Hand-over after our visit to a university astronomy laboratory.

The laboratory needs a motorised two-axis alt-azimuth telescope mount to follow stars and satellites. Its own workshop will build and look after four a year, one for each observing station.

**Telescopes**
- The first tube is an 11-inch Schmidt-Cassegrain, 316 mm over its cells and 12 kg, plus camera and finder. It fits by 3-inch dovetails (76 mm over 60° flanks). It goes on, off and into balance by hand, and the mount must not swing meanwhile.
- A later tube weighs 65 kg and may be 25 mm out of balance. It brings its own holding frame. Leave it 640 mm of width and a 500 mm swing radius.

**Motion**
- Azimuth ±200°; altitude 0 to 180°, through the zenith.
- 100°/s on both axes, reached within 2 s with the 65 kg tube.
- Tracking error under 1 arcsecond, also when an axis reverses.
- After a power cut or emergency stop at full speed, each axis rests within 45°. Running into the end of travel must damage neither cables nor telescope.

**Site**
- Four M20 floor studs on a 620 mm square. The foot stays within 800 x 800 mm, turning parts within a 1.3 m circle, and everything below 2.0 m.
- At most 450 kg with the first tube.
- Open dome at night, -5 to +25 °C, with dew and dust.

**Supply**
- The laboratory's cabinet holds the controller and inverters: 24 V DC, 20 A continuous for each axis, 45 A for 2 s. It reads BiSS-C position signals.
- Cables arrive along the floor and must unplug at the mount. Plugs, limit devices and electronics must be reachable without lifting the mount off its studs.

## Design

## What one arcsecond and 100°/s ask together

On a 150 mm radius, 1 arcsecond is 0.7 µm. Any lost motion between motor and tube spoils that. Full speed is 1.75 rad/s, and reaching it in 2 s takes 0.87 rad/s².

I estimate that 29 kg m² turns in azimuth with the 65 kg tube, still to be tested. That stores ½ x 29 x 1.75² = 44 J.

| Choice | Options at the brief's limits | Decision |
|---|---|---|
| Drive | 180-tooth worm: 3,000 rpm at 100°/s, and 0.01 mm of backlash at 150 mm radius is 14 arcseconds. Motor on the axis: no mesh | Motor on the axis |
| Tube support | One arm: 65 kg hangs 385 mm off it, 245 N m. Two arms: 320 N each, load central | Fork |
| Cables across azimuth | Slip ring: sliding contacts for 45 A and serial data. Hanging loop: 0.65 m of cable rated ±360° a metre gives ±234° | Loop |
| Azimuth stop | Fixed stop: less than one turn. Sliding stop: ±200° possible | Sliding stop |

## Torque, axis by axis

Each axis has a frameless motor of its own, Ø303 x 48 mm: 50 N m rated, 110 N m peak, 24 V and 20 A.

| | Azimuth | Altitude |
|---|---|---|
| Acceleration | 29 x 0.87 = 25 N m | 10.5 x 0.87 = 9 N m |
| Other | friction, about 4 N m | 65 x 9.81 x 0.025 = 16 N m, bearing friction not counted |
| Needed / rated | 29 / 50 N m | 25 / 50 N m |
| Bearings | one four-point, 230 x 350 x 38, 90 kN static | two angular contact pairs, 220 x 270 x 24, 105 kN static a bearing |

Bearing size comes from the hollow centres, not from load.

## The azimuth unit hangs inside the drum

The top ring carries a bearing housing by three M12 screws. From it hang motor, encoder, brake and sliding stop, down to 296 mm below the ring. Connector brackets 100 mm tall stand on the base plate. The 404 mm pedestal leaves 8 mm between them.

The air gap is 0.8 mm. Bearing, stator, sleeve and rotor seats can be off centre by 0.125 + 0.075 + 0.06 + 0.06 = 0.32 mm, so the rotor stays clear.

Head ring and brake plate each hang on four rods of their own, so braking does not push the read heads.

## Reading the angle

Each axis has a Ø300 optical ring and four heads at 90°. A ring 0.01 mm off centre would give one head a 14 arcsecond error; opposite heads cancel it. The ring has 0.4 mm of play on its spigot and is centred with a dial gauge.

On the altitude axis the motor sits in one hub and the encoder in the other. The motor-side trunnion twists about 3 arcseconds under 16 N m. The encoder side carries no drive torque, so it reads the cradle itself.

## Stopping before the cables suffer

A lug under the brake disc meets a slider at 158°. The slowing switch opens at 177.5°, the cut-off at 202°. Stopping in those 24.5° takes 3.6 rad/s², or 103 N m. At its 110 N m peak the motor needs 23°, which leaves 15 ms to react, so the slowing switches must be moved to open earlier.

On a power cut a spring-applied caliper gives 150 N m and stops the axis in 17° once closed. Past 203.7° a 50 J damper takes the 44 J. Over 11.8° that is 214 N m on average, 364 N m with the brake. The worst of the four Ø25 rods then sees up to 1.2 kN sideways: 1,180 x 99 / 1,534 = 76 MPa. That is 117 N m at each end, while an M8 screw at 17 kN keeps the rod's shoulder fully closed only to about 17 x 4 = 68 N m. The joint would gape on one side for a moment, so the rods need M12 screws (about 39 x 4 = 156 N m), and then a test.

Altitude has rubber buffers 5° past each horizon. At 16 J they allow 10.5 kg m² at full speed. Squeezed by half its 30 mm, a buffer pushes about 2 x 16 / 0.015 = 2.1 kN, or 280 N m. Within the 500 mm swing, a 65 kg tube 0.6 m across can be 0.8 m long. With its mass spread evenly it takes about 5, which leaves 5.5 for its frame and the shafts, or 4.3 when its unbalanced 16 N m adds 1.8 J during the squeeze.

## Cold nights and dew

The half-shafts are steel, like the bearings. The aluminium hubs start with 0.1 mm of play round the outer rings. At -5 °C, 0.1 - 270 x 25 x 11.6e-6 = 0.02 mm remains, so the bores may be undersize by no more than that. One hub locates the axis; in the other the outer rings float 1.2 mm each way.

Seals are 0.6 mm gaps with greased grooves. They add no rubbing friction.

## Pieces, materials and processes

At four a year I use plate, bar and one casting pattern.

| Pieces | Material | Process |
|---|---|---|
| Base plate | S235 | flame-cut, drilled |
| Pedestal shell, flanges | S235 | laser-cut, shell rolled, welded |
| Top ring, cradle frames | 6061 | plasma-cut, milled |
| Bearing housing, hubs, motor housing | 6061 | milled |
| Sleeve, carriers, bearing rings, trunnions | 6061 | turned |
| Half-shafts | S355 | turned |
| Fork | A356 | sand-cast, milled |
| Brake disc | 420 stainless | laser-cut, ground |
| Side plates, jaws, dovetail bars | 6061 | milled |
| Slider | acetal | milled |
| Arm covers; door | galvanised DX51D; DC01 | laser-cut, rolled |

The fork's channel opens outward and downward, so the sand comes out and cables go in. Walls are 10 and 12 mm. The lower cover-screw bosses are only Ø12, so that the side wall feeds them as the metal freezes. Crossed keys set each hub on its arm.

## Cables and bought parts

Motors, bearings, encoder rings, heads, caliper, dampers, switches and connectors are bought. One power and two signal cables hang through the sleeve's Ø160 bore between split glands, which close round cables with plugs already on. A loose steel weight also lies on the base plate.

## Assembly and service

1. Anchor the plate; fit brackets and pedestal.
2. Build the azimuth unit on the bench and lower it in. The rotor, Ø227.4, passes the Ø230 bearing bore on its sleeve.
3. Build both hubs and screw them to the fork. Two guide pins centre the stator before it reaches the magnets.
4. Bolt the fork down and plug in the loop through the door.
5. Screw the cradle to the half-shafts from outside. Heads on a Ø150 circle pass the Ø170 carrier bore, so the bearings stay closed.
6. Lock the cradle with the plunger, slide in the tube, balance it and tighten the jaws.

The door opening spans 124.5° and 291 mm, and reaches caliper, switches, board and plugs.

## Check against the brief

| Target | Verdict |
|---|---|
| 65 kg, 25 mm out of balance | Met: 16 of 50 N m; needs its own frame and shorter trunnions |
| First tube, dovetails, held while loading | Met: plunger locks altitude at 0, 90 and 180°, brake holds azimuth |
| 640 mm width, 500 mm swing | Met: 714 mm between shaft faces; 651 mm to the beam, about 550 mm to a hanging cable |
| ±200°, 0 to 180° | Met; cut-off at 202°, buffers 5° past the horizons |
| 100°/s in 2 s | Met by calculation: 29 of 50 N m |
| 1 arcsecond, also on reversal | To be tested |
| Rest within 45° | Azimuth: 17°, met if the brake closes within 0.28 s, which its maker must confirm. Altitude: missed with a tube out of balance, which sinks on; to be tested with a balanced one |
| End of travel | Azimuth: damper takes 44 of 50 J and cables are rated past the track's end at 215.5°, but the rod joints need M12 screws and a test; altitude depends on the later frame |
| Studs, 800 mm foot | Met: 700 mm plate |
| 1.3 m circle, 2.0 m height | Met: circle 1.18 m and height 1.71 m now; 1.19 m and 1.78 m with the later tube |
| 450 kg | Estimated 350 kg; to be weighed |
| -5 to +25 °C, dew and dust | Fits hold at air temperature; the rotor carrier's fit beside a warm motor, and the seals, to be tested. The altitude encoder stands open to dew and dust: it needs a cover, which isn't in the model yet |
| 24 V, 20 A, BiSS-C | Met: gaining speed takes 29 / 50 x 20 = 12 A; the heads send BiSS-C |
| Unplugging and access | Met: plugs, azimuth switches and board through the door; altitude board behind an arm cover, altitude limit sensors behind the motor housing. Open: rear azimuth read heads, reached only by lifting the unit and fork out of the pedestal, need hatches in its wall |

In the model, altitude still has no brake: its motor is only shorted onto resistors, and after an emergency stop an unbalanced tube sinks slowly. Before the mount is released for building, the axis needs a spring-applied brake that closes within 0.2 s. By then the sinking tube has turned 22° and stores 22 J, so stopping it in the 23° left, or 0.4 rad, takes more than 22 / 0.4 + 16 = 71 N m. Still to be worked out are a place for the brake beside a hub, clear of the later tube's 640 mm, and a way for its coil wires through the twist loop. It must also be light: it turns in azimuth too, where stopping before the cut-off already takes 103 of the motor's 110 N m.

Weak spots still open:
- The damper's margin holds only with the drive cut. At 110 N m its spare 6 J last 3°, so the contactor must drop within 0.03 s.
- Below about -12 °C, 7 °C under the brief's range, the hubs grip the bearings.
- The door opening softens the pedestal in twist; how far it yields on reversal is to be worked out.
- One head lead and one signal trunk hang outside the arm and can snag; they need clips along it.
- The power cable bends on only 5 diameters in its loop; that it may flex so tightly is still to be checked against its data sheet; if not, the loop must be wider.

design.py (build123d, millimetres) builds the pieces and their assembly, and ends with product, the parts list, where each made piece names the folder of its shop programs. Its other words: bodies: what moves as one, the first standing still; joins: how the copies of a body hold; joints: a tree, each at 0 in the pose drawn; after: joints that move first; holds_by: the pair that keeps a setting, or hand, or load; lifts_off: kept on by its weight, or free to be pulled out; stops: copies that meet at the end of a range; followers: pushed along until they touch; springs: their two ends; cables: drawn only; order: each copy with the way it comes from, and how far; show: about six seconds of the product at work; stands: false if it is held, hung or bolted down; mounted: what a wall, door or bench holds; pushed: stays until it is moved on; carries: the load of its use; yearly: how many are made in a year; spec: the ratings, loads, sizes and flows of such a product; drives: what moves each axis; tools: tool points with their payload. Part 1 of 4:

FILE: design.py
"""Two-axis direct-drive alt-azimuth telescope mount, carrying an 11-inch tube."""
import functools
import math

from build123d import *


AZIMUTH, ELEVATION = 36, 19
AZIMUTH_TRAVEL, ELEVATION_TRAVEL = 200, 180

# Metric screws, by thread size
PITCH = {3: 0.5, 4: 0.7, 5: 0.8, 6: 1, 8: 1.25, 10: 1.5, 12: 1.75, 20: 2.5}
CORE = {3: 2.5, 4: 3.3, 5: 4.2, 6: 5, 8: 6.8, 10: 8.5, 12: 10.2}
CLEAR = {3: 3.4, 4: 4.5, 5: 5.5, 6: 6.6, 8: 9, 10: 11, 12: 13.5}
SINK = {3: 6.5, 4: 8, 5: 9.5, 6: 11, 8: 14, 12: 20}
HEAD = {3: 5.5, 4: 7, 5: 8.5, 6: 10, 8: 13, 10: 16, 12: 18}
SOCKET = {3: 2.5, 4: 3, 5: 4, 6: 5, 8: 6, 10: 8, 12: 10}
RUN_OUT = 3  # pitches of drilled hole under a blind thread
FIT, PILOT_FIT, MILLED_FIT, WIDE_FIT = 0.03, 0.12, 0.15, 0.25  # off the shaft: altitude bearing seats, spigots, in milled seats, over 340 across
NIP = 0.8  # stays open behind a clamping ring: a pair of bearings may be 0.6 under its width, and the screws still load it
LEAD_IN, EDGE = 1, 0.5
SEAL_GAP, GROOVE_W, GROOVE_DEPTH = 1.2, 2, 1.5  # labyrinth seals, which add no drag: play on the diameter, and grooves packed with grease
PIN_D, PIN_L = 6, 16  # clocking pins, with which each flange fits one way only
PIN_PRESS, PIN_SLIP, PIN_DEPTH = PIN_D - 0.03, PIN_D + 0.2, PIN_L / 2 + 2

# Base plate and pedestal
PLATE, PLATE_T, PLATE_CORNER = 700, 28, 20
ANCHOR_SQUARE, ANCHOR_HOLE, ANCHOR_L = 620, 22, 60
SPARE_SQUARE, SPARE_HOLE = 540, 20
DUCT_D, BOARD_AT = 100, (20, -135)  # the azimuth board stands just inside the door
PEDESTAL_D, PEDESTAL_H = 510, 404
PEDESTAL_T = 6
FLANGE_D, FLANGE_T = PEDESTAL_D - 2 * PEDESTAL_T - 0.2, 15  # the rolled shell is drawn tight round both flanges before its seam is welded
FOOT_BORE, FOOT_PCD, HEAD_BORE = 364, 408, 431
OPENING_FROM, OPENING_TO, OPENING_Z, OPENING_H = -155, -30.5, 62, 291
PORT_ANGLE, PORTS = 177, [(44, 52), (32, 242)]  # diameter, height
TOP_D, TOP_T, TOP_BORE, TOP_PCD = 520, 36, 284, 484
TOP_Z = PLATE_T + PEDESTAL_H
TOP_SINK = 14
WEIGHT_IN, WEIGHT_OUT, WEIGHT_T, WEIGHT_HALF = 150, 225, 50, 33
WEIGHT_AT, WEIGHT_TURN = (-122, 12), 181
WEIGHT_HOLES = [(175, -27, 12), (187, -13, 12), (191, 0, 12), (187, 13, 12), (180, 20, 6), (175, 27, 12)]  # radius, angle, diameter

# Door
DOOR_R, DOOR_T, DOOR_Z, DOOR_H = 260, 2, 74, 323
DOOR_FROM, DOOR_TO, DOOR_SWING = -155, -27, 100
DOOR_MID, DOOR_HALF = (DOOR_FROM + DOOR_TO) / 2, (DOOR_TO - DOOR_FROM) / 2
HINGE_ANGLE, HINGE_R, HINGE_D, HINGE_L, HINGE_PIN, HINGE_Z = -156.5, 261.5, 12, 112, 7, (77, 276)
STIFFENER_ANGLE, STIFFENER_W, STIFFENER_L, STIFFENER_T, STIFFENER_PITCH = -152.5, 16, 210, 4, 87
TRIM_H, TRIM_T, TRIM_LIP, TRIM_GAP, TRIM_BITE, TRIM_TILT = 14, 2.6, 3, 1.5, 0.4, 1.2
LOCK_ANGLE, LOCK_D, LOCK_FLATS, LOCK_GRIP, LOCK_CAM, LOCK_PLUG, LOCK_PLAY = -34, 19, 16, 13.5, 35, 13, 0.4
CAM_W, CAM_STOP, CAM_STOP_ANGLE, DOOR_LIFT = 16, (16, 20, 10), -27.5, 2  # a block over the locked cam keeps the door on its pins

# Connector bracket, and the bracket that grips the foot of the twist loop
PANEL_X, PANEL_W, PANEL_H, PANEL_FOOT, PANEL_T, PANEL_BEND = -100, 220, 100, 48, 4, 5
PANEL_SCREWS = [(32, -80), (32, 80)]
SOCKET_Z, POWER_SOCKETS, SIGNAL_SOCKETS = 65, (-88, 84), (46, 14, -18, -50)
POWER_THREAD, POWER_D, POWER_L, POWER_TAIL, SOCKET_PITCH, SOCKET_PLAY = 20, 23, 22, 18, 1.5, 0.6
POWER_PLUG, SIGNAL_PLUG, SENSOR_PLUG, PLUG_THREAD = (26, 52), (15, 34), (10, 22), 8  # diameter, length outside the socket
LOOP_AT, LOOP_W, LOOP_SCREWS = (58, 52), 116, [(32, -40), (32, 40)]
LOOP_GLANDS = [y - LOOP_AT[1] for y in (POWER_SOCKETS[1], *SIGNAL_SOCKETS[:2])]  # each in line with its socket

# Torque motor, the same on both axes
STATOR_D, STATOR_BORE, STATOR_L, STATOR_PCD, STACK_L, JACKET_BORE = 303, 229, 48, 290, 28, 278
ROTOR_D, ROTOR_BORE, ROTOR_L, ROTOR_PCD, ROTOR_IRON, ROTOR_SINK = 227.4, 190, 44, 205, 219, 20
POLES, SLOTS = 24, 36
ROTOR_SET_BACK = (STATOR_L - ROTOR_L) / 2

# Encoder, the same on both axes
RING_D, RING_BORE, RING_T, RING_PCD, RING_LIFT = 300, 215, 10, 235, 10
RING_PLAY = 0.4  # on its spigot: the ring is centred with a dial gauge before its screws are tightened
READ_GAP, READ_L, READ_W, READ_H = 0.8, 36, 16.5, 17
READ_SCREWS, READ_ADJUST = [(158.5, -12), (158.5, 12)], 3  # each head slides in two slots, and is set on a feeler gauge
BRACKET_IN, BRACKET_OUT, BRACKET_L, BRACKET_SPOT, BRACKET_SINK = 152, 173, 80, 10, 2.5
BRACKET_T = RING_LIFT + (RING_T - READ_H) / 2  # the head's centre line lies on the middle of the scale
BRACKET_SCREWS = [(159, -32), (159, 32)]
NUT_SLOT, NUT_SLOT_DEPTH = 5.8, 4  # keeps an M3 nut from turning
HEAD_ANGLES = (0, 90, 180, 270)
BOARD_L, BOARD_W, BOARD_T, BOARD_HOLE, BOARD_LIFT = 100, 56, 1.6, 3.2, 8
BOARD_SCREWS = [(x, y) for x in (-45, 45) for y in (-23, 23)]
HEAD_PLUGS, PLUG_H = [(x, 19) for x in (-28.5, -9.5, 9.5, 28.5)], 9

# Azimuth unit
UNIT_TURN, HEADS_TURN = 36, 50  # the second: of the read heads within the unit
SCALE_D, SCALE_H, SCALE_SEAT, SCALE_PCD, SCALE_SINK = 306, 24, 2, 295, 8
TICKS, TICK_D, TICK_DEPTH, TICK_L = 36, 2, 0.4, 9
HANGER_PCD, HANGER_FIRST, HANGER_SPOT, HANGER_SPOT_DEPTH = 376, 60, 46, 3
EYE_HOLES = [(171, -46), (171, -53)]  # radius, angle
NECK_D, NECK_T, WAIST_D = 296, 26, 280
DAM_D, DAM_H, ROOF_D, ROOF_GAP = 286, 3, 292, 1  # a lip on the scale ring keeps dew out of the seal, and the neck roofs it
FORK_Z = 525
HOUSING_D, HOUSING_H, HOUSING_SEAT, HOUSING_FLOOR, HOUSING_BORE = 420, 61, 3, 18, 238
HOUSING_Z = TOP_Z + HOUSING_SEAT - HOUSING_H
STATOR_SEAT, STATOR_SINK, RELIEF_D, RELIEF = 3, 7, 294, 2
SLEW_BORE, SLEW_D, SLEW_H, SLEW_PITCH, SLEW_BALL, SLEW_IN_PCD, SLEW_OUT_PCD = 230, 350, 38, 289, 12, 254, 324
SLEW_Z = HOUSING_Z + HOUSING_FLOOR
SLEEVE_Z, SLEEVE_BORE, SLEEVE_PCD, SLEEVE_SINK = 300, 160, 175, 45
SPIGOT_D, SPIGOT_H = 180, 8
SLEEVE_H = FORK_Z - SLEEVE_Z
SCALE_Z = TOP_Z + TOP_T - SCALE_SEAT
ROOF_AT = SCALE_Z + SCALE_H + DAM_H + ROOF_GAP - SLEEVE_Z
SLEEVE_GROOVES = [SCALE_Z - SLEEVE_Z + z for z in (6, 13, 20)]
SLEEVE_SEAT = SLEW_Z + SLEW_H - SLEEVE_Z
ROTOR_SEAT = HOUSING_Z + STATOR_SEAT - ROTOR_SET_BACK - SLEEVE_Z
CARRIER_D, CARRIER_BORE, CARRIER_SOCKET, CARRIER_FLANGE, CARRIER_HUB, CARRIER_H = 250, 140, 6, 12, 200, 60
DISC_D, DISC_BORE, DISC_T = 330, 152, 6
DISC_Z = SLEEVE_Z - CARRIER_H - DISC_T
ROD_D, LOWER_ROD_D, ROD_PCD, ROD_SINK, ROD_THREAD, UPPER_ROD_FIRST = 20, 25, 394, 25, 20, 20
LOWER_ROD_ANGLES, ROD_NOTCH = (5, 88, 185, 275), 30  # uneven, so that the plates fit one way only
ROD_SOCKET, ROD_SOCKET_DEPTH, ROD_SPIGOT, ROD_FIT = 14, 3.5, 3, 0.08
DECK_D, HEAD_RING_BORE, HEAD_RING_T, BUMPER_BORE, BUMPER_T = 420, 306, 10, 120, 10
HEAD_RING_Z = SLEEVE_Z - CARRIER_FLANGE + RING_LIFT
BUMPER_Z = 176
# Head ring and bumper plate each hang from the housing on rods of their own: no braking force reaches the read heads
UPPER_ROD_L, LOWER_ROD_L = HOUSING_Z - HEAD_RING_Z - HEAD_RING_T, HOUSING_Z - BUMPER_Z

# Strain relief at both ends of the twist loop
GLAND_PLATE_D, GLAND_PLATE_W, GLAND_PLATE_T, GLAND_PLATE_HALF = 178, 64, 8, 12
POWER, LEAD, TRUNK, THIN = 13, 4.5, 6, 3.5  # cable diameters
GLAND_PITCH, GLAND_THREAD, GLAND_NUT = 1.5, 10, 6
BOX_GLAND, LARGE_GLAND, SMALL_GLAND = (25, 29, 30, POWER), (32, 36, 28, POWER), (20, 25, 24, TRUNK)  # thread, across flats, height, cable
POWER_GLAND, SIGNAL_GLANDS = (0, -18), [(-15, 18), (15, 18)]
LOOP_FEET, LOOP_LOW = [(32, -50, 178), (24, -33, 158), (20, -17, 138)], 56  # where each cable comes down, and the x at which it turns back
LOOP_BEND = 5  # in diameters, where the azimuth axis flexes the power cable
GRIP_ANGLE, GRIP_R, GRIP_Z, GRIP_H, GRIP_HALF = 160, 77, 78, 12, 6

# Sliding bumper and brake caliper
# The lug meets the slider at 158 degrees of azimuth. The slowing switch opens at 177.5 and stays open: that leaves 24.5 degrees to stop in,
# and tells the controller which way the cables are wound. The cut-off opens at 202; the damper is met at 203.7, the track's end at 215.5.
TRACK_R, TRACK_W, TRACK_ANGLE, TRACK_PLAY = 115, 16, -130, 0.3
LUG_D, LUG_L = 16, 22
SLIDER_IN, SLIDER_OUT, SLIDER_RAMP, SLIDER_TRAVEL = 100, 130, 4, 57.5
SLIDER_STEPS = [(20, 26), (18, 50)]  # half angle, height: the cam for switches and dampers, the nose for the lug
TONGUE_HALF, KEEPER_W, KEEPER_T = 14, 26, 3
TRACK_HALF = SLIDER_TRAVEL + TONGUE_HALF - math.degrees(TRACK_PLAY / 2 / TRACK_R)
SPRING_D, SPRING_WIRE, SPRING_COILS, SPRING_FREE, SPRING_R, SPRING_POST, POST_NUT = 14, 1.2, 30, 60, 185, 35, 3.2
SPRING_L, POST_Z = SPRING_R - TRACK_R - 4, -SPRING_POST - 1  # between its two M4 posts; under their heads
SWITCH_ANGLES, SWITCH_R, SWITCH_BACK = (38.5, 63), 144.6, 12.9  # slowing, cut-off; the cam lifts each roller 2.6
SWITCH_ADJUST = 3  # each switch slides in two slots, and is set to open at half the cam's lift
WIRE_D, WIRE_PITCH, WIRE_R, WIRE_ANGLES = 1.5, 2, 173, (22, 34, 46, 58)  # the switches' wires lie side by side, inside the rods
TRUNK_R, TRUNK_ANGLE = 220, -7  # their trunk ends beside the plate's rim
DAMPER_THREAD, DAMPER_PITCH, DAMPER_L, DAMPER_STROKE, DAMPER_Z, DAMPER_NUT = 20, 1.5, 80, 25, 16, 6
DAMPER_CAP, DAMPER_CAP_T, DAMPER_ROD = 16, 6, 6
DAMPER_REACH = DAMPER_STROKE + DAMPER_CAP_T
DAMPER_ANGLE, DAMPER_AHEAD = 72, 12  # it lies square to the slider at mid-stroke, and its tip stands so far ahead of that
BLOCK_L, BLOCK_W, BLOCK_H, BLOCK_AT, BLOCK_PITCH, BLOCK_SINK = 60, 24, 30, 49, 40, 9
CALIPER_IN, CALIPER_OUT, CALIPER_W, CALIPER_H, PAD_GAP = 138, 205, 60, 84, 0.3
COIL_D, COIL_H, COIL_R = 58, 40, 172
CALIPER_SCREWS = [(COIL_R, -18), (COIL_R, 18)]

# Fork
FORK_OUT, FORK_IN, FORK_HALF, BEAM_T, BEND_OUT, BEND_IN = 463, 385, 150, 100, 170, 100
ARM_H, ARM_HALF, ARM_CAP = 561, 77, 46
OPENING_D, OPENING_T, BOLT_PCD, BOLT_FIRST, BOLT_SINK = 165, 26, 260, 30, 40
WEB_T, SIDE_T, RIB_T, RIB_H, WALL_FILLET, BOSS_FILLET, KNEE_BLEND = 10, 12, 8, 35, 5, 4, 60
CROSS_RIB, SPINE_TO = 215, 340
OPENING_BOSS, FOOT_RING_D, FOOT_RING_T, COLUMN_D, BOARD_BOSS, BOARD_Z = 181, 304, 18, 32, 12, 410
BOSS_D, CAP_BOSS_D, BOSS_L = 12, 20, 24  # for the cover screws: slim, so that the side wall feeds them; the top pair runs into the cap
KEY_W, KEY_H, RIDGE_W, RIDGE_H, RIDGE_FROM, KEY_PLAY = 32, 8, 22, 10, 28, 0.1
FOOT_BOLTS = [(x, y) for x in (22, 56) for y in (-46, 46)]  # from the arm's inner face, across
SEAT_W, SEAT_H, SEAT_CORNER, SEAT_DEPTH, SEAT_FROM = 36, 24, 10.5, 2, 12  # milled under the cap for the hub screws' heads
LEAD_HOLE, LEAD_AT, LEAD_ASIDE = 14, 67, 26  # passes an M8 plug beside a lead
JUNCTION_L, JUNCTION_W, JUNCTION_H, JUNCTION_Y = 90, 24, 15, 23
JUNCTION_SCREWS, JUNCTION_PORTS = [(-39, 0), (39, 0)], [(20, 0), (0, 0), (-20, 0)]
INDEX_W, INDEX_H, INDEX_DEPTH = 1.5, 32, 0.5
COVER_T, COVER_TOP, COVER_END, COVER_INSET, WINDOW_W, WINDOW_Z = 2, 527, 153, 1.5, 42, 483
COVER_HOLE, WINDOW_CORNER = 6.5, 3
COVER_PITCH, COVER_ROWS, COVER_BEND_ANGLE, COVER_UNDER, COVER_EDGE, COVER_THREAD = 116, 4, 50, (280, 165), 12, 12

# Altitude hubs: heights run outboard from the hub's inner face
HUB_D, HUB_T, HUB_FOOT, HUB_PCD = 348, FORK_OUT - FORK_IN, 190, 330
AXIS_Z = FORK_Z + ARM_H + HUB_FOOT
BEARING_BORE, BEARING_D, BEARING_W, BEARING_BALL, BEARING_AT = 220, 270, 24, 12.5, 3
BEARING_END = BEARING_AT + 2 * BEARING_W
BEARING_SEAT = BEARING_D + 0.1
FLOAT = 1.2  # the encoder hub locates the axis; in the motor hub the greased outer rings slide so far each way
INNER_SHOULDER, OUTER_SHOULDER, FOOT_THREAD = 234, 257, 30
CLAMP_D, CLAMP_T, CLAMP_BORE, CLAMP_PCD, CLAMP_SINK = 298, 20, INNER_SHOULDER + SEAL_GAP, 284, 7
SHAFT_BORE, SHAFT_BACK, SHAFT_FLOOR, SHAFT_PCD, SHAFT_TURN = 192, 28, 15, 205, 22.5
SHAFT_END = BEARING_END - 5
SHAFT_TOP = SHAFT_END - NIP
COLLAR_D, COLLAR_AT = OUTER_SHOULDER - SEAL_GAP, 59
SHAFT_GROOVES, COLLAR_GROOVES = (-15, -10, -5), (63, 68, 73)
RECESS_D, RECESS_AT = 316, 55
CAN_END = 137
CAN_WALL, CAN_SPIGOT, CAN_SINK, CAN_BORE, MOTOR_BORE, CAN_LEAD, CAN_LEAD_R = 8, 3, 20, 200, 170, 14, 137
GUIDE_D, GUIDE_L, GUIDE_SET, GUIDE_PCD, GUIDE_ANGLES = 8, 60, 15, 332, (25, 195)  # they centre the stator 17 before it reaches the magnets
GUIDE_PRESS, GUIDE_SLIP = GUIDE_D - 0.03, GUIDE_D + 0.2
JACK_SINK = 44  # over two M6 threads, by which the housing is let down against the magnets' pull and drawn off again
LID_D, LID_T, LID_PCD = 230, 8, 216
STATOR_END = CAN_END - CAN_WALL
ROTOR_AT = STATOR_END - STATOR_L + ROTOR_SET_BACK
ROTOR_PILOT, ROTOR_CARRIER_SINK = 8, 12
STOW_D, STOW_END, STOW_R, STOW_ANGLE, STOW_ELEVATIONS = 188, 126, 89, 30, (0, 90, 180)  # a plunger locks the cradle for loading and parking
STOW_PIN, STOW_NOTCH, STOW_STROKE, STOW_THREAD, STOW_PITCH, STOW_NOSE, STOW_H = 8, 8.3, 10, 16, 1.5, 16, 20
LIMIT_AT, LIMIT_W, LIMIT_T, LIMIT_FROM, LIMIT_TO, LIMIT_SCREW, LIMIT_SINK = 63.5, 24, 15, 90, 148, 102, 8
LIMIT_SLOT = LIMIT_W + 0.3
BUFFER_D, BUFFER_L, BUFFER_STUD, BUFFER_R, BUFFER_ANGLE, BUFFER_BACK = 22, 30, 10, 131, 9, 34  # met 5 degrees past each horizon
STOP_IN, STOP_OUT, STOP_SPAN, STOP_T, STOP_SINK, STOP_PCD, STOP_SCREWS = 121, 150, 38, 25, 6.5, 284, (25, 33.5)
SENSOR_FROM, SENSOR_L, SENSOR_W, SENSOR_T, SENSOR_Y, SENSOR_SCREWS = 124, 29, 10, 6, -17.5, (140, 148)
SPARE_THREADS = [(side * x, -172) for side in (-1, 1) for x in (66, 76)]  # M4, beside the index block
POST_L, POST_OUT = 50, 34  # four long screws keep the head leads by the ring
POINTER_TOP, POINTER_FOOT, POINTER_H, POINTER_T, POINTER_Y, POINTER_SINK = 62, 78, 38, 26, -189, 7
THERMO_L, THERMO_W, THERMO_T = 50, 28, 12
POINTER_SCREWS = [(-25, 14), (25, 14)]
BOX_W, BOX_L, BOX_H, BOX_WALL, BOX_Y = 90, 150, 52, 3, -198
BOX_SCREWS, GLAND_Y = [(-25, 40), (25, 40)], -54
LID_SCREWS = [(x, y) for x in (-38, 38) for y in (-68, 68)]

# Cradle
CRADLE_X, CRADLE_Z, CRADLE_Y, FRAME_T, FRAME_BAR, FRAME_FLAT = 213, 199, 151, 40, 27, 78
FRAME_SCREW_Z, FRAME_SINK, FRAME_HOLE_X, DOWEL_D, DOWEL_L = 79, 9, 46, 6, 20
SIDE_HALF, SIDE_L = 110, 2 * (CRADLE_Y - FRAME_T)
TRUNNION_L = FORK_IN - SHAFT_BACK - CRADLE_X
TRUNNION_D, TRUNNION_BORE, TRUNNION_PILOT, TRUNNION_PILOT_H = 95, 72, 90, 5
SIDE_SEAT, SIDE_BORE = TRUNNION_PILOT_H + 1, 60
DOWEL_PRESS, DOWEL_SLIP, DOWEL_DEPTH = DOWEL_D - 0.03, DOWEL_D + 0.1, DOWEL_L / 2 + 2
DOWEL_SLOT = 1  # the motor side's holder slides out on its dowels to take the tube; its jaw draws it back, and then its frame screws go in
INNER_FLANGE, INNER_FLANGE_T, INNER_PCD, TRUNNION_SINK = 180, 14, 140, 8
OUTER_FLANGE, OUTER_FLANGE_T, OUTER_PCD, ACCESS_D = 190, 15, 150, 15
DOVETAIL_BACK, DOVETAIL_FRONT, DOVETAIL_W, DOVETAIL_TOP, DOVETAIL_ANGLE = -130, 366, 100, 76, 60  # 3-inch (CGE) dovetail
DOVETAIL_H, DOVETAIL_WING, DOVETAIL_FLOOR, DOVETAIL_GROOVE, DOVETAIL_FOOT, DOVETAIL_ARCH = 16, 4, 6, 52, 6, 88
DOVETAIL_SCREWS = [(x, y) for x in (DOVETAIL_BACK + 12, DOVETAIL_FRONT - 10) for y in (-22, 22)]
DOVETAIL_SPOT, DOVETAIL_HOLE, DOVETAIL_HOLE_AT = 12, 6, 343
JAW_GRIP, JAW_OUT, JAW_L, JAW_GAP, JAW_SCREWS, JAW_SCREW_AT = 10.5, 56, 180, 2, (-75, -45, 45, 75), 6
JAW_HEEL, MOUTH_L, MOUTH_W, TAIL_CHAMFER = 2.5, 16, 10, 3  # saddle mouths and bar tails lead the tube in
CATCH_AT, CATCH_PIN_AT, CATCH_PIN_OUT = 135, 78, 9  # a screw in each bar's groove meets a pin in the saddle after 46 more of sliding back
BALANCE_L, BALANCE_W, BALANCE_T, BALANCE_AT, BALANCE_PITCH = 150, 45, 35, (-36, -85.5), 70  # offsets the finder, inside the far side plate
TUBE_SET_BACK, RATED_OFFSET = 3, 25  # the tube is slid back so far to balance; the rated load may be out of balance by so much

# Telescope: heights run forward from the altitude axis
TUBE_D, CELL_D, APERTURE = 308, 316, 280
TUBE_FRONT, FRONT_CELL_AT, CORRECTOR_AT, REAR_CELL_AT, REAR_CONE_AT, TUBE_BACK = 408, 342, 352, -70, -140, -165
SECONDARY_D, SECONDARY_FRONT, BAFFLE_D, FOCUSER_D, FOCUSER_END, CAMERA_END = 100, 402, 56, 90, -330, -410
CORRECTOR_D, CORRECTOR_BORE, CORRECTOR_T, SECONDARY_LIP, GASKET_T, GASKET_SQUEEZE = 290, 88, 5, 98, 2.5, 0.7
CELL_SCREW_ANGLES, CELL_SCREW_ROWS = (38, 58, 122, 142, 218, 238, 302, 322), (CORRECTOR_AT + 2, -92)
FINDER_X, FINDER_LIFT, FINDER_FRONT, FINDER_BACK, FINDER_RINGS, SHOE_KNOBS = 61, 47, -12, -240, (-85, -167), (-104, -154)
FINDER_FOOT = FRAME_T / 2 - CRADLE_Y  # it stands on the rear frame, so that the tube is free to slide
FINDER_SCREWS = [(37, FINDER_FOOT + y) for y in (-10, 10)]
SADDLE_H = CRADLE_X - FRAME_BAR - CELL_D / 2 - DOVETAIL_H

# Depths of blind threads
PANEL_THREAD, SCALE_THREAD, EYE_THREAD, HANGER_THREAD, FORK_THREAD, ROTOR_THREAD, DISC_THREAD = 14, 11, 18, 31, 32, 13, 16
KEEPER_THREAD, BOARD_THREAD, CLAMP_THREAD, CAN_THREAD, KEY_THREAD, BRACKET_THREAD, STOP_THREAD = 15, 8, 15, 18, 8, 12, 14
SENSOR_THREAD, POINTER_THREAD, SHAFT_THREAD, RING_THREAD, LIMIT_THREAD, BOX_THREAD, BUFFER_THREAD = 9, 13, 16, 12, 11, 11, 12
TRUNNION_THREAD, FRAME_THREAD, JAW_THREAD, ACCESSORY_THREAD, FINDER_THREAD = 17, 22, 18, 14, 9

# V3 microswitch with roller lever, as sold
SWITCH_L = 27.8  # body length
SWITCH_H = 15.9  # body height
SWITCH_T = 10.3  # body thickness
SWITCH_HOLE = 3.1  # mounting holes
SWITCH_HX = 22.2  # holes' distance along the body
SWITCH_HY = 10.3  # holes' distance across the body
SWITCH_PLUNGER = 6.3  # plunger's place along the body, from its middle
SWITCH_FREE = 10.75  # plunger's top above the body's middle, free
SWITCH_TAB = 4.8  # width of the push-on terminals
SWITCH_TAB_T = 0.5  # terminals' thickness
SWITCH_TAB_L = 8  # terminals' length
SWITCH_HINGE = -11.5  # lever's hinge along the body, from its middle
SWITCH_TILT = 6.89  # lever's slope when free
SWITCH_LEVER = 25  # lever's length from its hinge to its tip or to the roller's axis
SWITCH_ROLLER = 4.8  # roller's diameter, 0 for a plain lever
SWITCH_HOLES = [(side * SWITCH_HX / 2, -side * SWITCH_HY / 2) for side in (-1, 1)]
SWITCH_PIVOT, SWITCH_SWING = (SWITCH_HINGE, SWITCH_H / 2 + 0.25, SWITCH_T / 2), 6.8

# M12 signal feed-through, with a socket at each end, as sold
SIGNAL_OUTER, SIGNAL_INNER = 6.3, 2.4  # circles of nine and of three contacts
SIGNAL_PIND = 0.76  # pin diameter of the plug
SIGNAL_COLLAR = 1.7  # collar by which each contact is held in the insert
SIGNAL_KEYS = [90]
SIGNAL_KEYW = 0.9
SIGNAL_MATE = 12  # inner thread, which takes the screw of a cable plug with pins, pitch 1 mm
SIGNAL_CORE = 8.4  # insert diameter
SIGNAL_DEEP = 9  # depth of the room for the plug
SIGNAL_THREAD = 16  # thread in the panel
SIGNAL_FACE = 4  # front end above the seat
SIGNAL_TAIL = 22  # housing behind the seat
SIGNAL_L = SIGNAL_FACE + SIGNAL_TAIL  # length overall
SIGNAL_FLANGE = 20  # flange diameter
SIGNAL_FZ = 0  # where the flange begins
SIGNAL_FT = 4  # flange thickness
SIGNAL_NUT = 19  # nut across flats
SIGNAL_NZ = -5  # where the nut begins
SIGNAL_NUTT = 3  # nut thickness

UP = (Align.CENTER, Align.CENTER, Align.MIN)
DOWN = (Align.CENTER, Align.CENTER, Align.MAX)


def polar(r, angle):
    return r * math.cos(math.radians(angle)), r * math.sin(math.radians(angle))


def on_circle(d, count, first=0):
    return [polar(d / 2, first + k * 360 / count) for k in range(count)]


def on_square(side):
    return [(x * side / 2, y * side / 2) for x, y in ((-1, -1), (1, -1), (1, 1), (-1, 1))]


def carried(place, points):
    """Where points of a part lie on the piece that it is screwed to."""
    return [tuple((place * Pos(x, y)).position)[:2] for x, y in points]


def over(points, z):
    """Mouths of holes, and seats of screws, on a face that looks up."""
    return [Pos(x, y, z) for x, y in points]


def under(points, z):
    """The same on a face that looks down."""
    return [Pos(x, y, z) * Rot(180, 0, 0) for x, y in points]


def radial(angle, r, z):
    """On a round wall: z points outward, y upward."""
    return Plane((*polar(r, angle), z), x_dir=polar(1, angle + 90), z_dir=polar(1, angle)).location


def drilled(mouths, d, depth):
    with Locations(*mouths):
        Cylinder(d / 2, depth, align=DOWN, mode=Mode.SUBTRACT)


def tapped(mouths, size, depth):
    drilled(mouths, size, depth)
    drilled(mouths, CORE[size], depth + RUN_OUT * PITCH[size])


def counterbored(mouths, size, sink, depth):
    drilled(mouths, CLEAR[size], depth)
    drilled(mouths, SINK[size], sink)


def slotted(places, length, width, depth):
    """Slots along each place's x; length is between the centres."""
    with BuildSketch() as slot:
        SlotCenterToCenter(length, width)
    for place in places:
        extrude(place * slot.sketch, -depth, mode=Mode.SUBTRACT)


def grooved(d, heights):
    """The grease grooves of a labyrinth seal."""
    for z in heights:
        raise_by(annulus(d + 2, d - 2 * GROOVE_DEPTH), z - GROOVE_W / 2, GROOVE_W, Mode.SUBTRACT)


def chamfered(profile):
    """A profile of (diameter, height[, chamfer]) corners as (radius, height) points."""
    corners, points = [Vector(p[0] / 2, p[1]) for p in profile], []
    for k, corner in enumerate(corners):
        if len(profile[k]) == 2:
            points.append(corner)
        else:
            points += [corner + (other - corner).normalized() * profile[k][2] for other in (corners[k - 1], corners[(k + 1) % len(corners)])]
    return [(p.X, p.Y) for p in points]


def half_section(profile):
    with BuildSketch(Plane.XZ) as section:
        Polygon(*chamfered(profile), align=None)
    return section.sketch


def sector(r0, r1, start, end):
    with BuildSketch() as shape:
        with BuildLine():
            inner, outer = CenterArc((0, 0), r0, start, end - start), CenterArc((0, 0), r1, start, end - start)
            Line(inner @ 0, outer @ 0)
            Line(inner @ 1, outer @ 1)
        make_face()
    return shape.sketch


def annulus(d, bore):
    with BuildSketch() as shape:
        Circle(d / 2)
        Circle(bore / 2, mode=Mode.SUBTRACT)
    return shape.sketch


def raise_by(sketch, z, height, mode=Mode.ADD):
    extrude(Pos(0, 0, z) * sketch, height, dir=(0, 0, 1), mode=mode)


# Hole patterns that two pieces share
FOOT_SCREWS, RIM_SCREWS = on_circle(FOOT_PCD, 8, 22.5), on_circle(TOP_PCD, 12)
HANGER_SCREWS, SCALE_SCREWS = on_circle(HANGER_PCD, 3, HANGER_FIRST), on_circle(SCALE_PCD, 3, 5)
TOP_HANGERS = carried(Rot(0, 0, UNIT_TURN), HANGER_SCREWS)
SLEW_IN_SCREWS, SLEW_OUT_SCREWS = on_circle(SLEW_IN_PCD, 12, 15), on_circle(SLEW_OUT_PCD, 12)
STATOR_SCREWS, ROTOR_SCREWS = on_circle(STATOR_PCD, 8, 22.5), on_circle(ROTOR_PCD, 6)
DISC_SCREWS, RING_SCREWS = on_circle(SLEEVE_PCD, 8, 22.5), on_circle(RING_PCD, 4)
UPPER_RODS, LOWER_RODS = on_circle(ROD_PCD, 4, UPPER_ROD_FIRST), [polar(ROD_PCD / 2, a) for a in LOWER_ROD_ANGLES]
BRACKET_HOLES = [p for a in HEAD_ANGLES for p in carried(Rot(0, 0, a), BRACKET_SCREWS)]
HEAD_RING_HOLES = carried(Rot(0, 0, HEADS_TURN), BRACKET_HOLES)
GLAND_PLATE_SCREWS = [polar((SLEEVE_BORE + SPIGOT_D) / 4, a + side * GLAND_PLATE_HALF) for a in (90, 270) for side in (-1, 1)]
FORK_BOLTS = on_circle(BOLT_PCD, 3, BOLT_FIRST)
CLAMP_SCREWS, SHAFT_SCREWS, CAN_SCREWS = on_circle(CLAMP_PCD, 8), on_circle(SHAFT_PCD, 6), on_circle(HUB_PCD, 4, 45)
INNER_SCREWS, OUTER_SCREWS = on_circle(INNER_PCD, 8), on_circle(OUTER_PCD, 8, SHAFT_TURN)
SHAFT_FLOOR_HOLES = on_circle(OUTER_PCD, 8)
CARRIER_SCREWS, CARRIER_ROTOR_SCREWS = on_circle(SHAFT_PCD, 6, -SHAFT_TURN), on_circle(ROTOR_PCD, 6, SHAFT_TURN)
GUIDE_PINS, JACK_HOLES, MOTOR_LID_SCREWS = [polar(GUIDE_PCD / 2, a) for a in GUIDE_ANGLES], on_circle(HUB_PCD, 2), on_circle(LID_PCD, 4, STOW_ANGLE + 45)
RIM_PIN, HANGER_PIN, FORK_PIN, DISC_PIN = [polar(TOP_PCD / 2, 15)], [polar(HANGER_PCD / 2, 120)], [(0, BOLT_PCD / 2)], [(SLEEVE_PCD / 2, 0)]
TRUNNION_PIN, SHAFT_PIN = [(0, 54)], [(0, SHAFT_PCD / 2)]
TOP_HANGER_PIN, SHAFT_FLOOR_PIN = carried(Rot(0, 0, UNIT_TURN), HANGER_PIN), carried(Rot(0, 0, SHAFT_TURN), TRUNNION_PIN)
ROTOR_CARRIER_PIN = carried(Rot(0, 0, 180 - SHAFT_TURN), SHAFT_PIN)
PANEL_HOLES = carried(Pos(PANEL_X, 0), PANEL_SCREWS) + carried(Pos(*LOOP_AT), LOOP_SCREWS)
TICK_SPOTS = on_circle(SCALE_D + TICK_D - 2 * TICK_DEPTH, TICKS)
SIGNAL_SPOTS = on_circle(SIGNAL_OUTER, 9, 110) + on_circle(SIGNAL_INNER, 3, 90)
LUG_AT = polar(TRACK_R, TRACK_ANGLE + 180)


# ---- Base ----

def make_base_plate():
    with BuildPart() as plate:
        with BuildSketch():
            Rectangle(PLATE, PLATE)
            chamfer(vertices(), PLATE_CORNER)
            Circle(DUCT_D / 2, mode=Mode.SUBTRACT)
        extrude(amount=PLATE_T)
        chamfer(plate.faces().sort_by(Axis.Z)[-1].outer_wire().edges(), EDGE)
        drilled(over(on_square(ANCHOR_SQUARE), PLATE_T), ANCHOR_HOLE, PLATE_T)
        drilled(over(on_square(SPARE_SQUARE), PLATE_T), SPARE_HOLE, PLATE_T)
        drilled(over(FOOT_SCREWS, PLATE_T), 12, PLATE_T)
        tapped(over(PANEL_HOLES, PLATE_T), 6, PANEL_THREAD)
        tapped(over(carried(Pos(*BOARD_AT), BOARD_SCREWS), PLATE_T), 3, BOARD_THREAD)
    return plate.part


def make_pedestal_shell():
    with BuildPart() as shell:
        extrude(annulus(PEDESTAL_D, PEDESTAL_D - 2 * PEDESTAL_T), PEDESTAL_H)
        raise_by(sector(FOOT_BORE / 2, TOP_D / 2, OPENING_FROM, OPENING_TO), OPENING_Z, OPENING_H, Mode.SUBTRACT)
        for d, z in PORTS:
            drilled([radial(PORT_ANGLE, PEDESTAL_D / 2 + PEDESTAL_T, z)], d, 3 * PEDESTAL_T)
    return shell.part


def make_foot_flange():
    with BuildPart() as flange:
        extrude(annulus(FLANGE_D, FOOT_BORE), FLANGE_T)
        drilled(over(FOOT_SCREWS, FLANGE_T), CLEAR[12], FLANGE_T)
    return flange.part


def make_head_flange():
    with BuildPart() as flange:
        extrude(annulus(FLANGE_D, HEAD_BORE), FLANGE_T)
        drilled(over(RIM_SCREWS, FLANGE_T), 6, FLANGE_T)
        drilled(over(RIM_PIN, FLANGE_T), PIN_SLIP, FLANGE_T)
    return flange.part


def make_cam_stop():
    with BuildPart() as block:
        Box(*CAM_STOP, align=UP)
    return block.part


def make_top_ring():
    with BuildPart() as ring:
        revolve(half_section([(TOP_BORE, HOUSING_SEAT), (HOUSING_D, HOUSING_SEAT), (HOUSING_D, 0, EDGE), (TOP_D, 0), (TOP_D, TOP_T, LEAD_IN),
                              (SCALE_D + PILOT_FIT, TOP_T, EDGE), (SCALE_D + PILOT_FIT, TOP_T - SCALE_SEAT), (TOP_BORE, TOP_T - SCALE_SEAT)]))
        counterbored(over(RIM_SCREWS, TOP_T), 6, TOP_SINK, TOP_T)
        drilled(over(TOP_HANGERS, TOP_T), CLEAR[12], TOP_T)
        drilled(over(TOP_HANGERS, TOP_T), HANGER_SPOT, HANGER_SPOT_DEPTH)
        tapped(over(SCALE_SCREWS, TOP_T - SCALE_SEAT), 4, SCALE_THREAD)
        tapped(over([polar(*p) for p in EYE_HOLES], TOP_T), 10, EYE_THREAD)
        drilled(under(RIM_PIN, 0), PIN_PRESS, PIN_DEPTH)
        drilled(under(TOP_HANGER_PIN, HOUSING_SEAT), PIN_SLIP, PIN_DEPTH)
    return ring.part


def make_trim_weight():
    with BuildPart() as weight:
        extrude(sector(WEIGHT_IN, WEIGHT_OUT, -WEIGHT_HALF, WEIGHT_HALF), WEIGHT_T, dir=(0, 0, 1))
        for r, angle, d in WEIGHT_HOLES:
            drilled(over([polar(r, angle)], WEIGHT_T), d, WEIGHT_T)
    return weight.part


def socket_seats(row):
    return [Plane((0, y, SOCKET_Z), x_dir=(0, 1, 0), z_dir=(-1, 0, 0)).location for y in row]


PANEL_SOCKETS = [(y, POWER_THREAD + SOCKET_PLAY) for y in POWER_SOCKETS] + [(y, SIGNAL_THREAD + SOCKET_PLAY) for y in SIGNAL_SOCKETS]
LOOP_HOLES = [(y, gland[0] + SOCKET_PLAY) for y, gland in zip(LOOP_GLANDS, (LARGE_GLAND, SMALL_GLAND, SMALL_GLAND))]


def angle_bracket(width, screws, holes):
    with BuildPart() as bracket:
        with BuildSketch(Plane.XZ) as section:
            Polygon((0, 0), (PANEL_FOOT, 0), (PANEL_FOOT, PANEL_T), (PANEL_T, PANEL_T), (PANEL_T, PANEL_H), (0, PANEL_H), align=None)
            fillet(section.vertices().sort_by_distance((PANEL_T, PANEL_T))[0], PANEL_BEND)
            fillet(section.vertices().sort_by_distance((0, 0))[0], PANEL_BEND + PANEL_T)
        extrude(amount=width / 2, both=True)
        drilled(over(screws, PANEL_T), CLEAR[6], PANEL_T)
        for y, d in holes:
            drilled(socket_seats([y]), d, PANEL_T)
    return bracket.part


def make_connector_bracket():
    return angle_bracket(PANEL_W, PANEL_SCREWS, PANEL_SOCKETS)


def make_loop_bracket():
    return angle_bracket(LOOP_W, LOOP_SCREWS, LOOP_HOLES)


STIFFENER_SCREWS = [(0, k * STIFFENER_PITCH) for k in (-1, 0, 1)]


def lock_hole():
    with BuildSketch() as hole:
        Circle((LOCK_D + LOCK_PLAY) / 2)
        Rectangle(2 * LOCK_D, LOCK_FLATS + LOCK_PLAY, mode=Mode.INTERSECT)
    return hole.sketch


def make_door():
    with BuildPart() as door:
        extrude(sector(DOOR_R - DOOR_T, DOOR_R, -DOOR_HALF, DOOR_HALF), DOOR_H, dir=(0, 0, 1))
        drilled([radial(STIFFENER_ANGLE - DOOR_MID, DOOR_R + DOOR_T, DOOR_H / 2 + z) for _, z in STIFFENER_SCREWS], CLEAR[4], 3 * DOOR_T)
        extrude(radial(LOCK_ANGLE - DOOR_MID, DOOR_R + DOOR_T, DOOR_H / 2) * lock_hole(), -3 * DOOR_T, mode=Mode.SUBTRACT)
    return door.part


def make_door_stiffener():
    with BuildPart() as strip:
        Box(STIFFENER_W, STIFFENER_L, STIFFENER_T, align=UP)
        drilled(over(STIFFENER_SCREWS, STIFFENER_T), 4, STIFFENER_T)
    return strip.part


# ---- Azimuth unit ----

def make_scale_ring():
    with BuildPart() as ring:
        revolve(half_section([(WAIST_D + SEAL_GAP, 0), (SCALE_D, 0, EDGE), (SCALE_D, SCALE_H, EDGE), (DAM_D, SCALE_H),
                              (DAM_D, SCALE_H + DAM_H), (WAIST_D + SEAL_GAP, SCALE_H + DAM_H, LEAD_IN)]))
        counterbored(over(SCALE_SCREWS, SCALE_H), 4, SCALE_SINK, SCALE_H)
        drilled(over(TICK_SPOTS, SCALE_H), TICK_D, TICK_L)
    return ring.part


def make_bearing_housing():
    with BuildPart() as housing:
        revolve(half_section([(HOUSING_BORE, STATOR_SEAT), (STATOR_D, STATOR_SEAT), (STATOR_D, 0, EDGE),
                              (HOUSING_D - WIDE_FIT, 0), (HOUSING_D - WIDE_FIT, HOUSING_H, LEAD_IN),
                              (SLEW_D, HOUSING_H, LEAD_IN), (SLEW_D, HOUSING_FLOOR), (RELIEF_D, HOUSING_FLOOR),
                              (RELIEF_D, HOUSING_FLOOR - RELIEF), (HOUSING_BORE, HOUSING_FLOOR - RELIEF)]))
        drilled(over(SLEW_OUT_SCREWS, HOUSING_FLOOR), CLEAR[8], HOUSING_FLOOR)
        counterbored(over(STATOR_SCREWS, HOUSING_FLOOR), 5, STATOR_SINK, HOUSING_FLOOR)
        counterbored(over(UPPER_RODS + LOWER_RODS, HOUSING_H), 8, ROD_SINK, HOUSING_H)
        drilled(under(UPPER_RODS + LOWER_RODS, 0), ROD_SOCKET, ROD_SOCKET_DEPTH)
        tapped(over(HANGER_SCREWS, HOUSING_H), 12, HANGER_THREAD)
        drilled(over(HANGER_PIN, HOUSING_H), PIN_PRESS, PIN_DEPTH)
    return housing.part


SLEEVE_PROFILE = [(SLEEVE_BORE, 0, LEAD_IN), (ROTOR_BORE - PILOT_FIT, 0, LEAD_IN), (ROTOR_BORE - PILOT_FIT, ROTOR_SEAT),
                  (SLEW_BORE - PILOT_FIT, ROTOR_SEAT, LEAD_IN), (SLEW_BORE - PILOT_FIT, SLEEVE_SEAT),
                  (WAIST_D, SLEEVE_SEAT, LEAD_IN), (WAIST_D, ROOF_AT), (ROOF_D, ROOF_AT, EDGE), (ROOF_D, SLEEVE_H - NECK_T), (NECK_D, SLEEVE_H - NECK_T, LEAD_IN),
                  (NECK_D, SLEEVE_H, EDGE), (SPIGOT_D - PILOT_FIT, SLEEVE_H),
                  (SPIGOT_D - PILOT_FIT, SLEEVE_H + SPIGOT_H, LEAD_IN), (SLEEVE_BORE, SLEEVE_H + SPIGOT_H, LEAD_IN)]


def make_drive_sleeve():
    with BuildPart() as sleeve:
        revolve(half_section(SLEEVE_PROFILE))
        grooved(WAIST_D, SLEEVE_GROOVES)
        drilled(over(FORK_PIN, SLEEVE_H) + under(DISC_PIN, 0), PIN_PRESS, PIN_DEPTH)
        counterbored(over(SLEW_IN_SCREWS, SLEEVE_H), 8, SLEEVE_SINK, SLEEVE_H - SLEEVE_SEAT)
        tapped(over(FORK_BOLTS, SLEEVE_H), 12, FORK_THREAD)
        tapped(under(ROTOR_SCREWS, ROTOR_SEAT), 5, ROTOR_THREAD)
        tapped(under(DISC_SCREWS, 0), 6, DISC_THREAD)
        tapped(over(GLAND_PLATE_SCREWS, SLEEVE_H + SPIGOT_H), 3, BOARD_THREAD)
    return sleeve.part


def make_gland_plate():
    with BuildPart() as plate:
        with BuildSketch():
            Circle(GLAND_PLATE_D / 2)
            Rectangle(GLAND_PLATE_W, GLAND_PLATE_D + 2, mode=Mode.INTERSECT)
        extrude(amount=GLAND_PLATE_T)
        drilled(over(GLAND_PLATE_SCREWS, GLAND_PLATE_T), CLEAR[3], GLAND_PLATE_T)
        drilled(over([POWER_GLAND], GLAND_PLATE_T), LARGE_GLAND[0], GLAND_PLATE_T)
        drilled(over(SIGNAL_GLANDS, GLAND_PLATE_T), SMALL_GLAND[0], GLAND_PLATE_T)
    return plate.part


DISC_CARRIER_PROFILE = [(CARRIER_BORE, 0, LEAD_IN), (ROTOR_BORE, 0), (ROTOR_BORE, -CARRIER_SOCKET, EDGE),
                        (CARRIER_D, -CARRIER_SOCKET, EDGE), (CARRIER_D, CARRIER_FLANGE, EDGE),
                        (RING_BORE - RING_PLAY, CARRIER_FLANGE), (RING_BORE - RING_PLAY, CARRIER_FLANGE + RING_T, LEAD_IN),
                        (CARRIER_HUB, CARRIER_FLANGE + RING_T), (CARRIER_HUB, CARRIER_H, EDGE),
                        (DISC_BORE - PILOT_FIT, CARRIER_H), (DISC_BORE - PILOT_FIT, CARRIER_H + DISC_T, LEAD_IN), (CARRIER_BORE, CARRIER_H + DISC_T, LEAD_IN)]


def make_disc_carrier():
    with BuildPart() as carrier:
        revolve(half_section(DISC_CARRIER_PROFILE))
        drilled(over(DISC_SCREWS, CARRIER_H), CLEAR[6], CARRIER_H)
        drilled(over(RING_SCREWS, CARRIER_FLANGE), 5, CARRIER_FLANGE + CARRIER_SOCKET)
        drilled(under(DISC_PIN, 0), PIN_SLIP, PIN_DEPTH)
        drilled(over(DISC_PIN, CARRIER_H), PIN_PRESS, PIN_DEPTH)
    return carrier.part


def make_brake_disc():
    with BuildPart() as disc:
        extrude(annulus(DISC_D, DISC_BORE), DISC_T)
        drilled(over(DISC_SCREWS, DISC_T), CLEAR[6], DISC_T)
        drilled(over([LUG_AT], DISC_T), CLEAR[8], DISC_T)
        drilled(over(DISC_PIN, DISC_T), PIN_SLIP, DISC_T)
    return disc.part


def make_bumper_lug():
    with BuildPart() as lug:
        Cylinder(LUG_D / 2, LUG_L, align=UP)
        chamfer(lug.edges().filter_by(GeomType.CIRCLE), EDGE)
        drilled([Pos(0, 0, LUG_L)], 8, LUG_L)
    return lug.part


def rod_profile(d, length):
    """Length is between the shoulders; a spigot stands beyond each."""
    spigot = ROD_SOCKET - ROD_FIT
    return [(0, -ROD_SPIGOT), (spigot, -ROD_SPIGOT, EDGE), (spigot, 0), (d, 0, EDGE),
            (d, length, EDGE), (spigot, length), (spigot, length + ROD_SPIGOT, EDGE), (0, length + ROD_SPIGOT)]


def rod(d, length):
    with BuildPart() as bar:
        revolve(half_section(rod_profile(d, length)))
        tapped(over([(0, 0)], length + ROD_SPIGOT) + under([(0, 0)], -ROD_SPIGOT), 8, ROD_THREAD)
    return bar.part


def make_upper_rod():
    return rod(ROD_D, UPPER_ROD_L)


def make_lower_rod():
    return rod(LOWER_ROD_D, LOWER_ROD_L)


def head_ring_outline():
    with BuildSketch() as outline:
        add(annulus(DECK_D, HEAD_RING_BORE))
        with Locations(*[Rot(0, 0, a) * Pos(ROD_PCD / 2 + ROD_NOTCH / 2, 0) for a in LOWER_ROD_ANGLES]):  # the lower rods pass without touching
            SlotCenterToCenter(ROD_NOTCH, ROD_NOTCH, mode=Mode.SUBTRACT)
    return outline.sketch


def make_head_ring():
    with BuildPart() as ring:
        extrude(head_ring_outline(), HEAD_RING_T)
        drilled(over(UPPER_RODS, HEAD_RING_T), CLEAR[8], HEAD_RING_T)
        drilled(over(UPPER_RODS, HEAD_RING_T), ROD_SOCKET, ROD_SOCKET_DEPTH)
        drilled(over(HEAD_RING_HOLES, HEAD_RING_T), 5, HEAD_RING_T)
    return ring.part


def bracket_outline():
    with BuildSketch() as outline:
        add(annulus(2 * BRACKET_OUT, 2 * BRACKET_IN))
        Rectangle(RING_D, BRACKET_L, align=(Align.MIN, Align.CENTER), mode=Mode.INTERSECT)
        fillet(outline.vertices(), 3)
    return outline.sketch

def make_head_bracket():
    with BuildPart() as bracket:
        extrude(bracket_outline(), BRACKET_T)
        drilled(over(BRACKET_SCREWS, BRACKET_T), CLEAR[5], BRACKET_T)
        drilled(over(BRACKET_SCREWS, BRACKET_T), BRACKET_SPOT, BRACKET_SINK)
        slotted(over(READ_SCREWS, BRACKET_T), READ_ADJUST, CLEAR[3], BRACKET_T)
        slotted(under(READ_SCREWS, 0), READ_ADJUST + 1, NUT_SLOT, NUT_SLOT_DEPTH)
    return bracket.part


# Places on the bumper plate's upper face; side is 1 or -1, either end of the track
def switch_place(side, angle):
    flip = Pos(0, 0, SWITCH_T) * Rot(0, 180, 0) if side < 0 else Pos()
    return Rot(0, 0, TRACK_ANGLE + side * angle) * Pos(SWITCH_R, -side * SWITCH_BACK) * Rot(0, 0, 90) * flip


def damper_place(side):
    """At the damper's tip, with y pointing away from the slider."""
    return Rot(0, 0, TRACK_ANGLE + side * DAMPER_ANGLE) * Pos(TRACK_R, -side * DAMPER_AHEAD) * Rot(0, 0, 90 - side * 90)


BLOCK_SCREWS = [(-BLOCK_PITCH / 2, 0), (BLOCK_PITCH / 2, 0)]
SWITCH_SLOTS = [Pos(*p) * Rot(0, 0, TRACK_ANGLE + side * a) for side in (1, -1) for a in SWITCH_ANGLES for p in carried(switch_place(side, a), SWITCH_HOLES)]
BLOCK_HOLES = [p for side in (1, -1) for p in carried(damper_place(side) * Pos(0, BLOCK_AT), BLOCK_SCREWS)]
CALIPER_HOLES = carried(Rot(0, 0, TRACK_ANGLE), CALIPER_SCREWS)
TONGUE_SCREWS = [polar(TRACK_R, side * TONGUE_HALF) for side in (-1, 0, 1)]  # the middle one is the spring's post
SPRING_ANCHOR = polar(SPRING_R, TRACK_ANGLE)


def arc_slot(half, width, middle=0):
    with BuildSketch() as slot:
        SlotArc(Edge.make_circle(TRACK_R, start_angle=middle - half, end_angle=middle + half), width)
    return slot.sketch


def make_bumper_plate():
    with BuildPart() as plate:
        extrude(annulus(DECK_D, BUMPER_BORE), BUMPER_T)
        raise_by(arc_slot(TRACK_HALF, TRACK_W, TRACK_ANGLE), 0, BUMPER_T, Mode.SUBTRACT)
        drilled(over(LOWER_RODS + CALIPER_HOLES, BUMPER_T), CLEAR[8], BUMPER_T)
        drilled(over(LOWER_RODS, BUMPER_T), ROD_SOCKET, ROD_SOCKET_DEPTH)
        drilled(over(BLOCK_HOLES, BUMPER_T), 8, BUMPER_T)
        slotted([Pos(0, 0, BUMPER_T) * slot for slot in SWITCH_SLOTS], SWITCH_ADJUST, CLEAR[3], BUMPER_T)
        drilled(over([SPRING_ANCHOR], BUMPER_T), 4, BUMPER_T)
    return plate.part


def slider_step(half):
    """One step of the slider, with a ramp at each end."""
    with BuildSketch() as step:
        add(sector(SLIDER_IN, SLIDER_OUT, -half, half))
        chamfer([v for v in step.vertices() if math.hypot(v.X, v.Y) > TRACK_R], SLIDER_RAMP)
    return step.sketch


def make_bumper_slider():
    with BuildPart() as slider:
        for half, height in SLIDER_STEPS:
            raise_by(slider_step(half), 0, height)
        raise_by(arc_slot(TONGUE_HALF, TRACK_W - TRACK_PLAY), -BUMPER_T - TRACK_PLAY, BUMPER_T + TRACK_PLAY)
        tapped(under(TONGUE_SCREWS, -BUMPER_T - TRACK_PLAY), 4, KEEPER_THREAD)
    return slider.part


def make_slider_keeper():
    with BuildPart() as keeper:
        raise_by(arc_slot(TONGUE_HALF, KEEPER_W), 0, KEEPER_T)
        drilled(over(TONGUE_SCREWS, KEEPER_T), CLEAR[4], KEEPER_T)
    return keeper.part


def make_return_spring():
    """Hooked on both posts, it pulls the slider off the switches and back toward the middle of its track."""
    with BuildPart() as spring:
        extrude(annulus(SPRING_D, SPRING_D - 2 * SPRING_WIRE), SPRING_L)
    return spring.part


DAMPER_SEAT = Pos(0, -BLOCK_W / 2, DAMPER_Z) * Rot(90, 0, 0)


def block_outline():
    with BuildSketch() as outline:
        RectangleRounded(BLOCK_L, BLOCK_W, 2)
    return outline.sketch


def make_damper_block():
    with BuildPart() as block:
        extrude(block_outline(), BLOCK_H)
        counterbored(over(BLOCK_SCREWS, BLOCK_H), 8, BLOCK_SINK, BLOCK_H)
        drilled([DAMPER_SEAT], DAMPER_THREAD, BLOCK_W)
    return block.part


def make_encoder_board():
    with BuildPart() as board:
        Box(BOARD_L, BOARD_W, BOARD_T, align=UP)
        drilled(over(BOARD_SCREWS, BOARD_T), BOARD_HOLE, BOARD_T)
    return board.part


# ---- Fork: its origin is the middle of its underside ----

def fork_half_width(z):
    return FORK_HALF - max(z - BEAM_T, 0) * (FORK_HALF - ARM_HALF) / (ARM_H - BEAM_T)


def u_shape(half, bottom, top, radius):
    """The fork seen from the front: all that lies inside a U."""
    with BuildSketch(Plane.XZ) as shape:
        with Locations((0, bottom)):
            Rectangle(2 * half, top - bottom, align=(Align.CENTER, Align.MIN))
        fillet(shape.vertices().group_by(Axis.Y)[0], radius)
    return shape.sketch


def taper(inset, below=0, above=0, blend=0):
    """The fork seen from the side."""
    side = [(fork_half_width(z) - inset, z) for z in (-COVER_T - below, BEAM_T, ARM_H + above)]
    with BuildSketch(Plane.YZ) as shape:
        Polygon(*side, *[(-y, z) for y, z in side[::-1]], align=None)
        if blend:
            fillet(shape.vertices().group_by(Axis.Y)[1], blend)
    return shape.sketch


def cover_seats():
    """The cover screws' holes in the rim of the arm at +x."""
    bend_x, (out, down) = FORK_OUT - BEND_OUT, polar(1, COVER_BEND_ANGLE)
    rows = [(FORK_OUT, BEND_OUT + k * COVER_PITCH, (1, 0, 0)) for k in range(COVER_ROWS)]
    rows += [(bend_x + BEND_OUT * out, BEND_OUT * (1 - down), (out, 0, -down))] + [(x, 0, (0, 0, -1)) for x in COVER_UNDER]
    return [Plane((x, side * (fork_half_width(z) - COVER_EDGE), z), x_dir=(0, side, 0), z_dir=way).location for x, z, way in rows for side in (-1, 1)]


ARMS = [Rot(0, 0, 180), Pos()]  # encoder arm, motor arm
UPPER_BOARD = ARMS[0] * Plane((FORK_IN + WEB_T + BOARD_LIFT, 0, BOARD_Z), x_dir=(0, 0, 1), z_dir=(1, 0, 0)).location
JUNCTION_SEAT = Plane((FORK_IN + WEB_T + BOARD_LIFT, JUNCTION_Y, BOARD_Z), x_dir=(0, 0, 1), z_dir=(1, 0, 0)).location
ARM_BOSSES = [[UPPER_BOARD * Pos(x, y) for x, y in BOARD_SCREWS], [JUNCTION_SEAT * Pos(x, y) for x, y in JUNCTION_SCREWS]]
LEAD_SEAT = Pos(FORK_IN + LEAD_AT, LEAD_ASIDE, ARM_H)
ARM_BOLTS = [p for arm in ARMS for p in carried(arm * Pos(FORK_IN, 0), FOOT_BOLTS)]


@functools.cache
def fork_body():
    with BuildPart() as body:
        extrude(u_shape(FORK_OUT, 0, ARM_H, BEND_OUT), FORK_HALF, both=True)
        extrude(u_shape(FORK_IN, BEAM_T, 2 * ARM_H, BEND_IN), FORK_HALF, both=True, mode=Mode.SUBTRACT)
        extrude(taper(0, above=RIDGE_H), 2 * FORK_OUT, both=True, mode=Mode.INTERSECT)
    return body.part
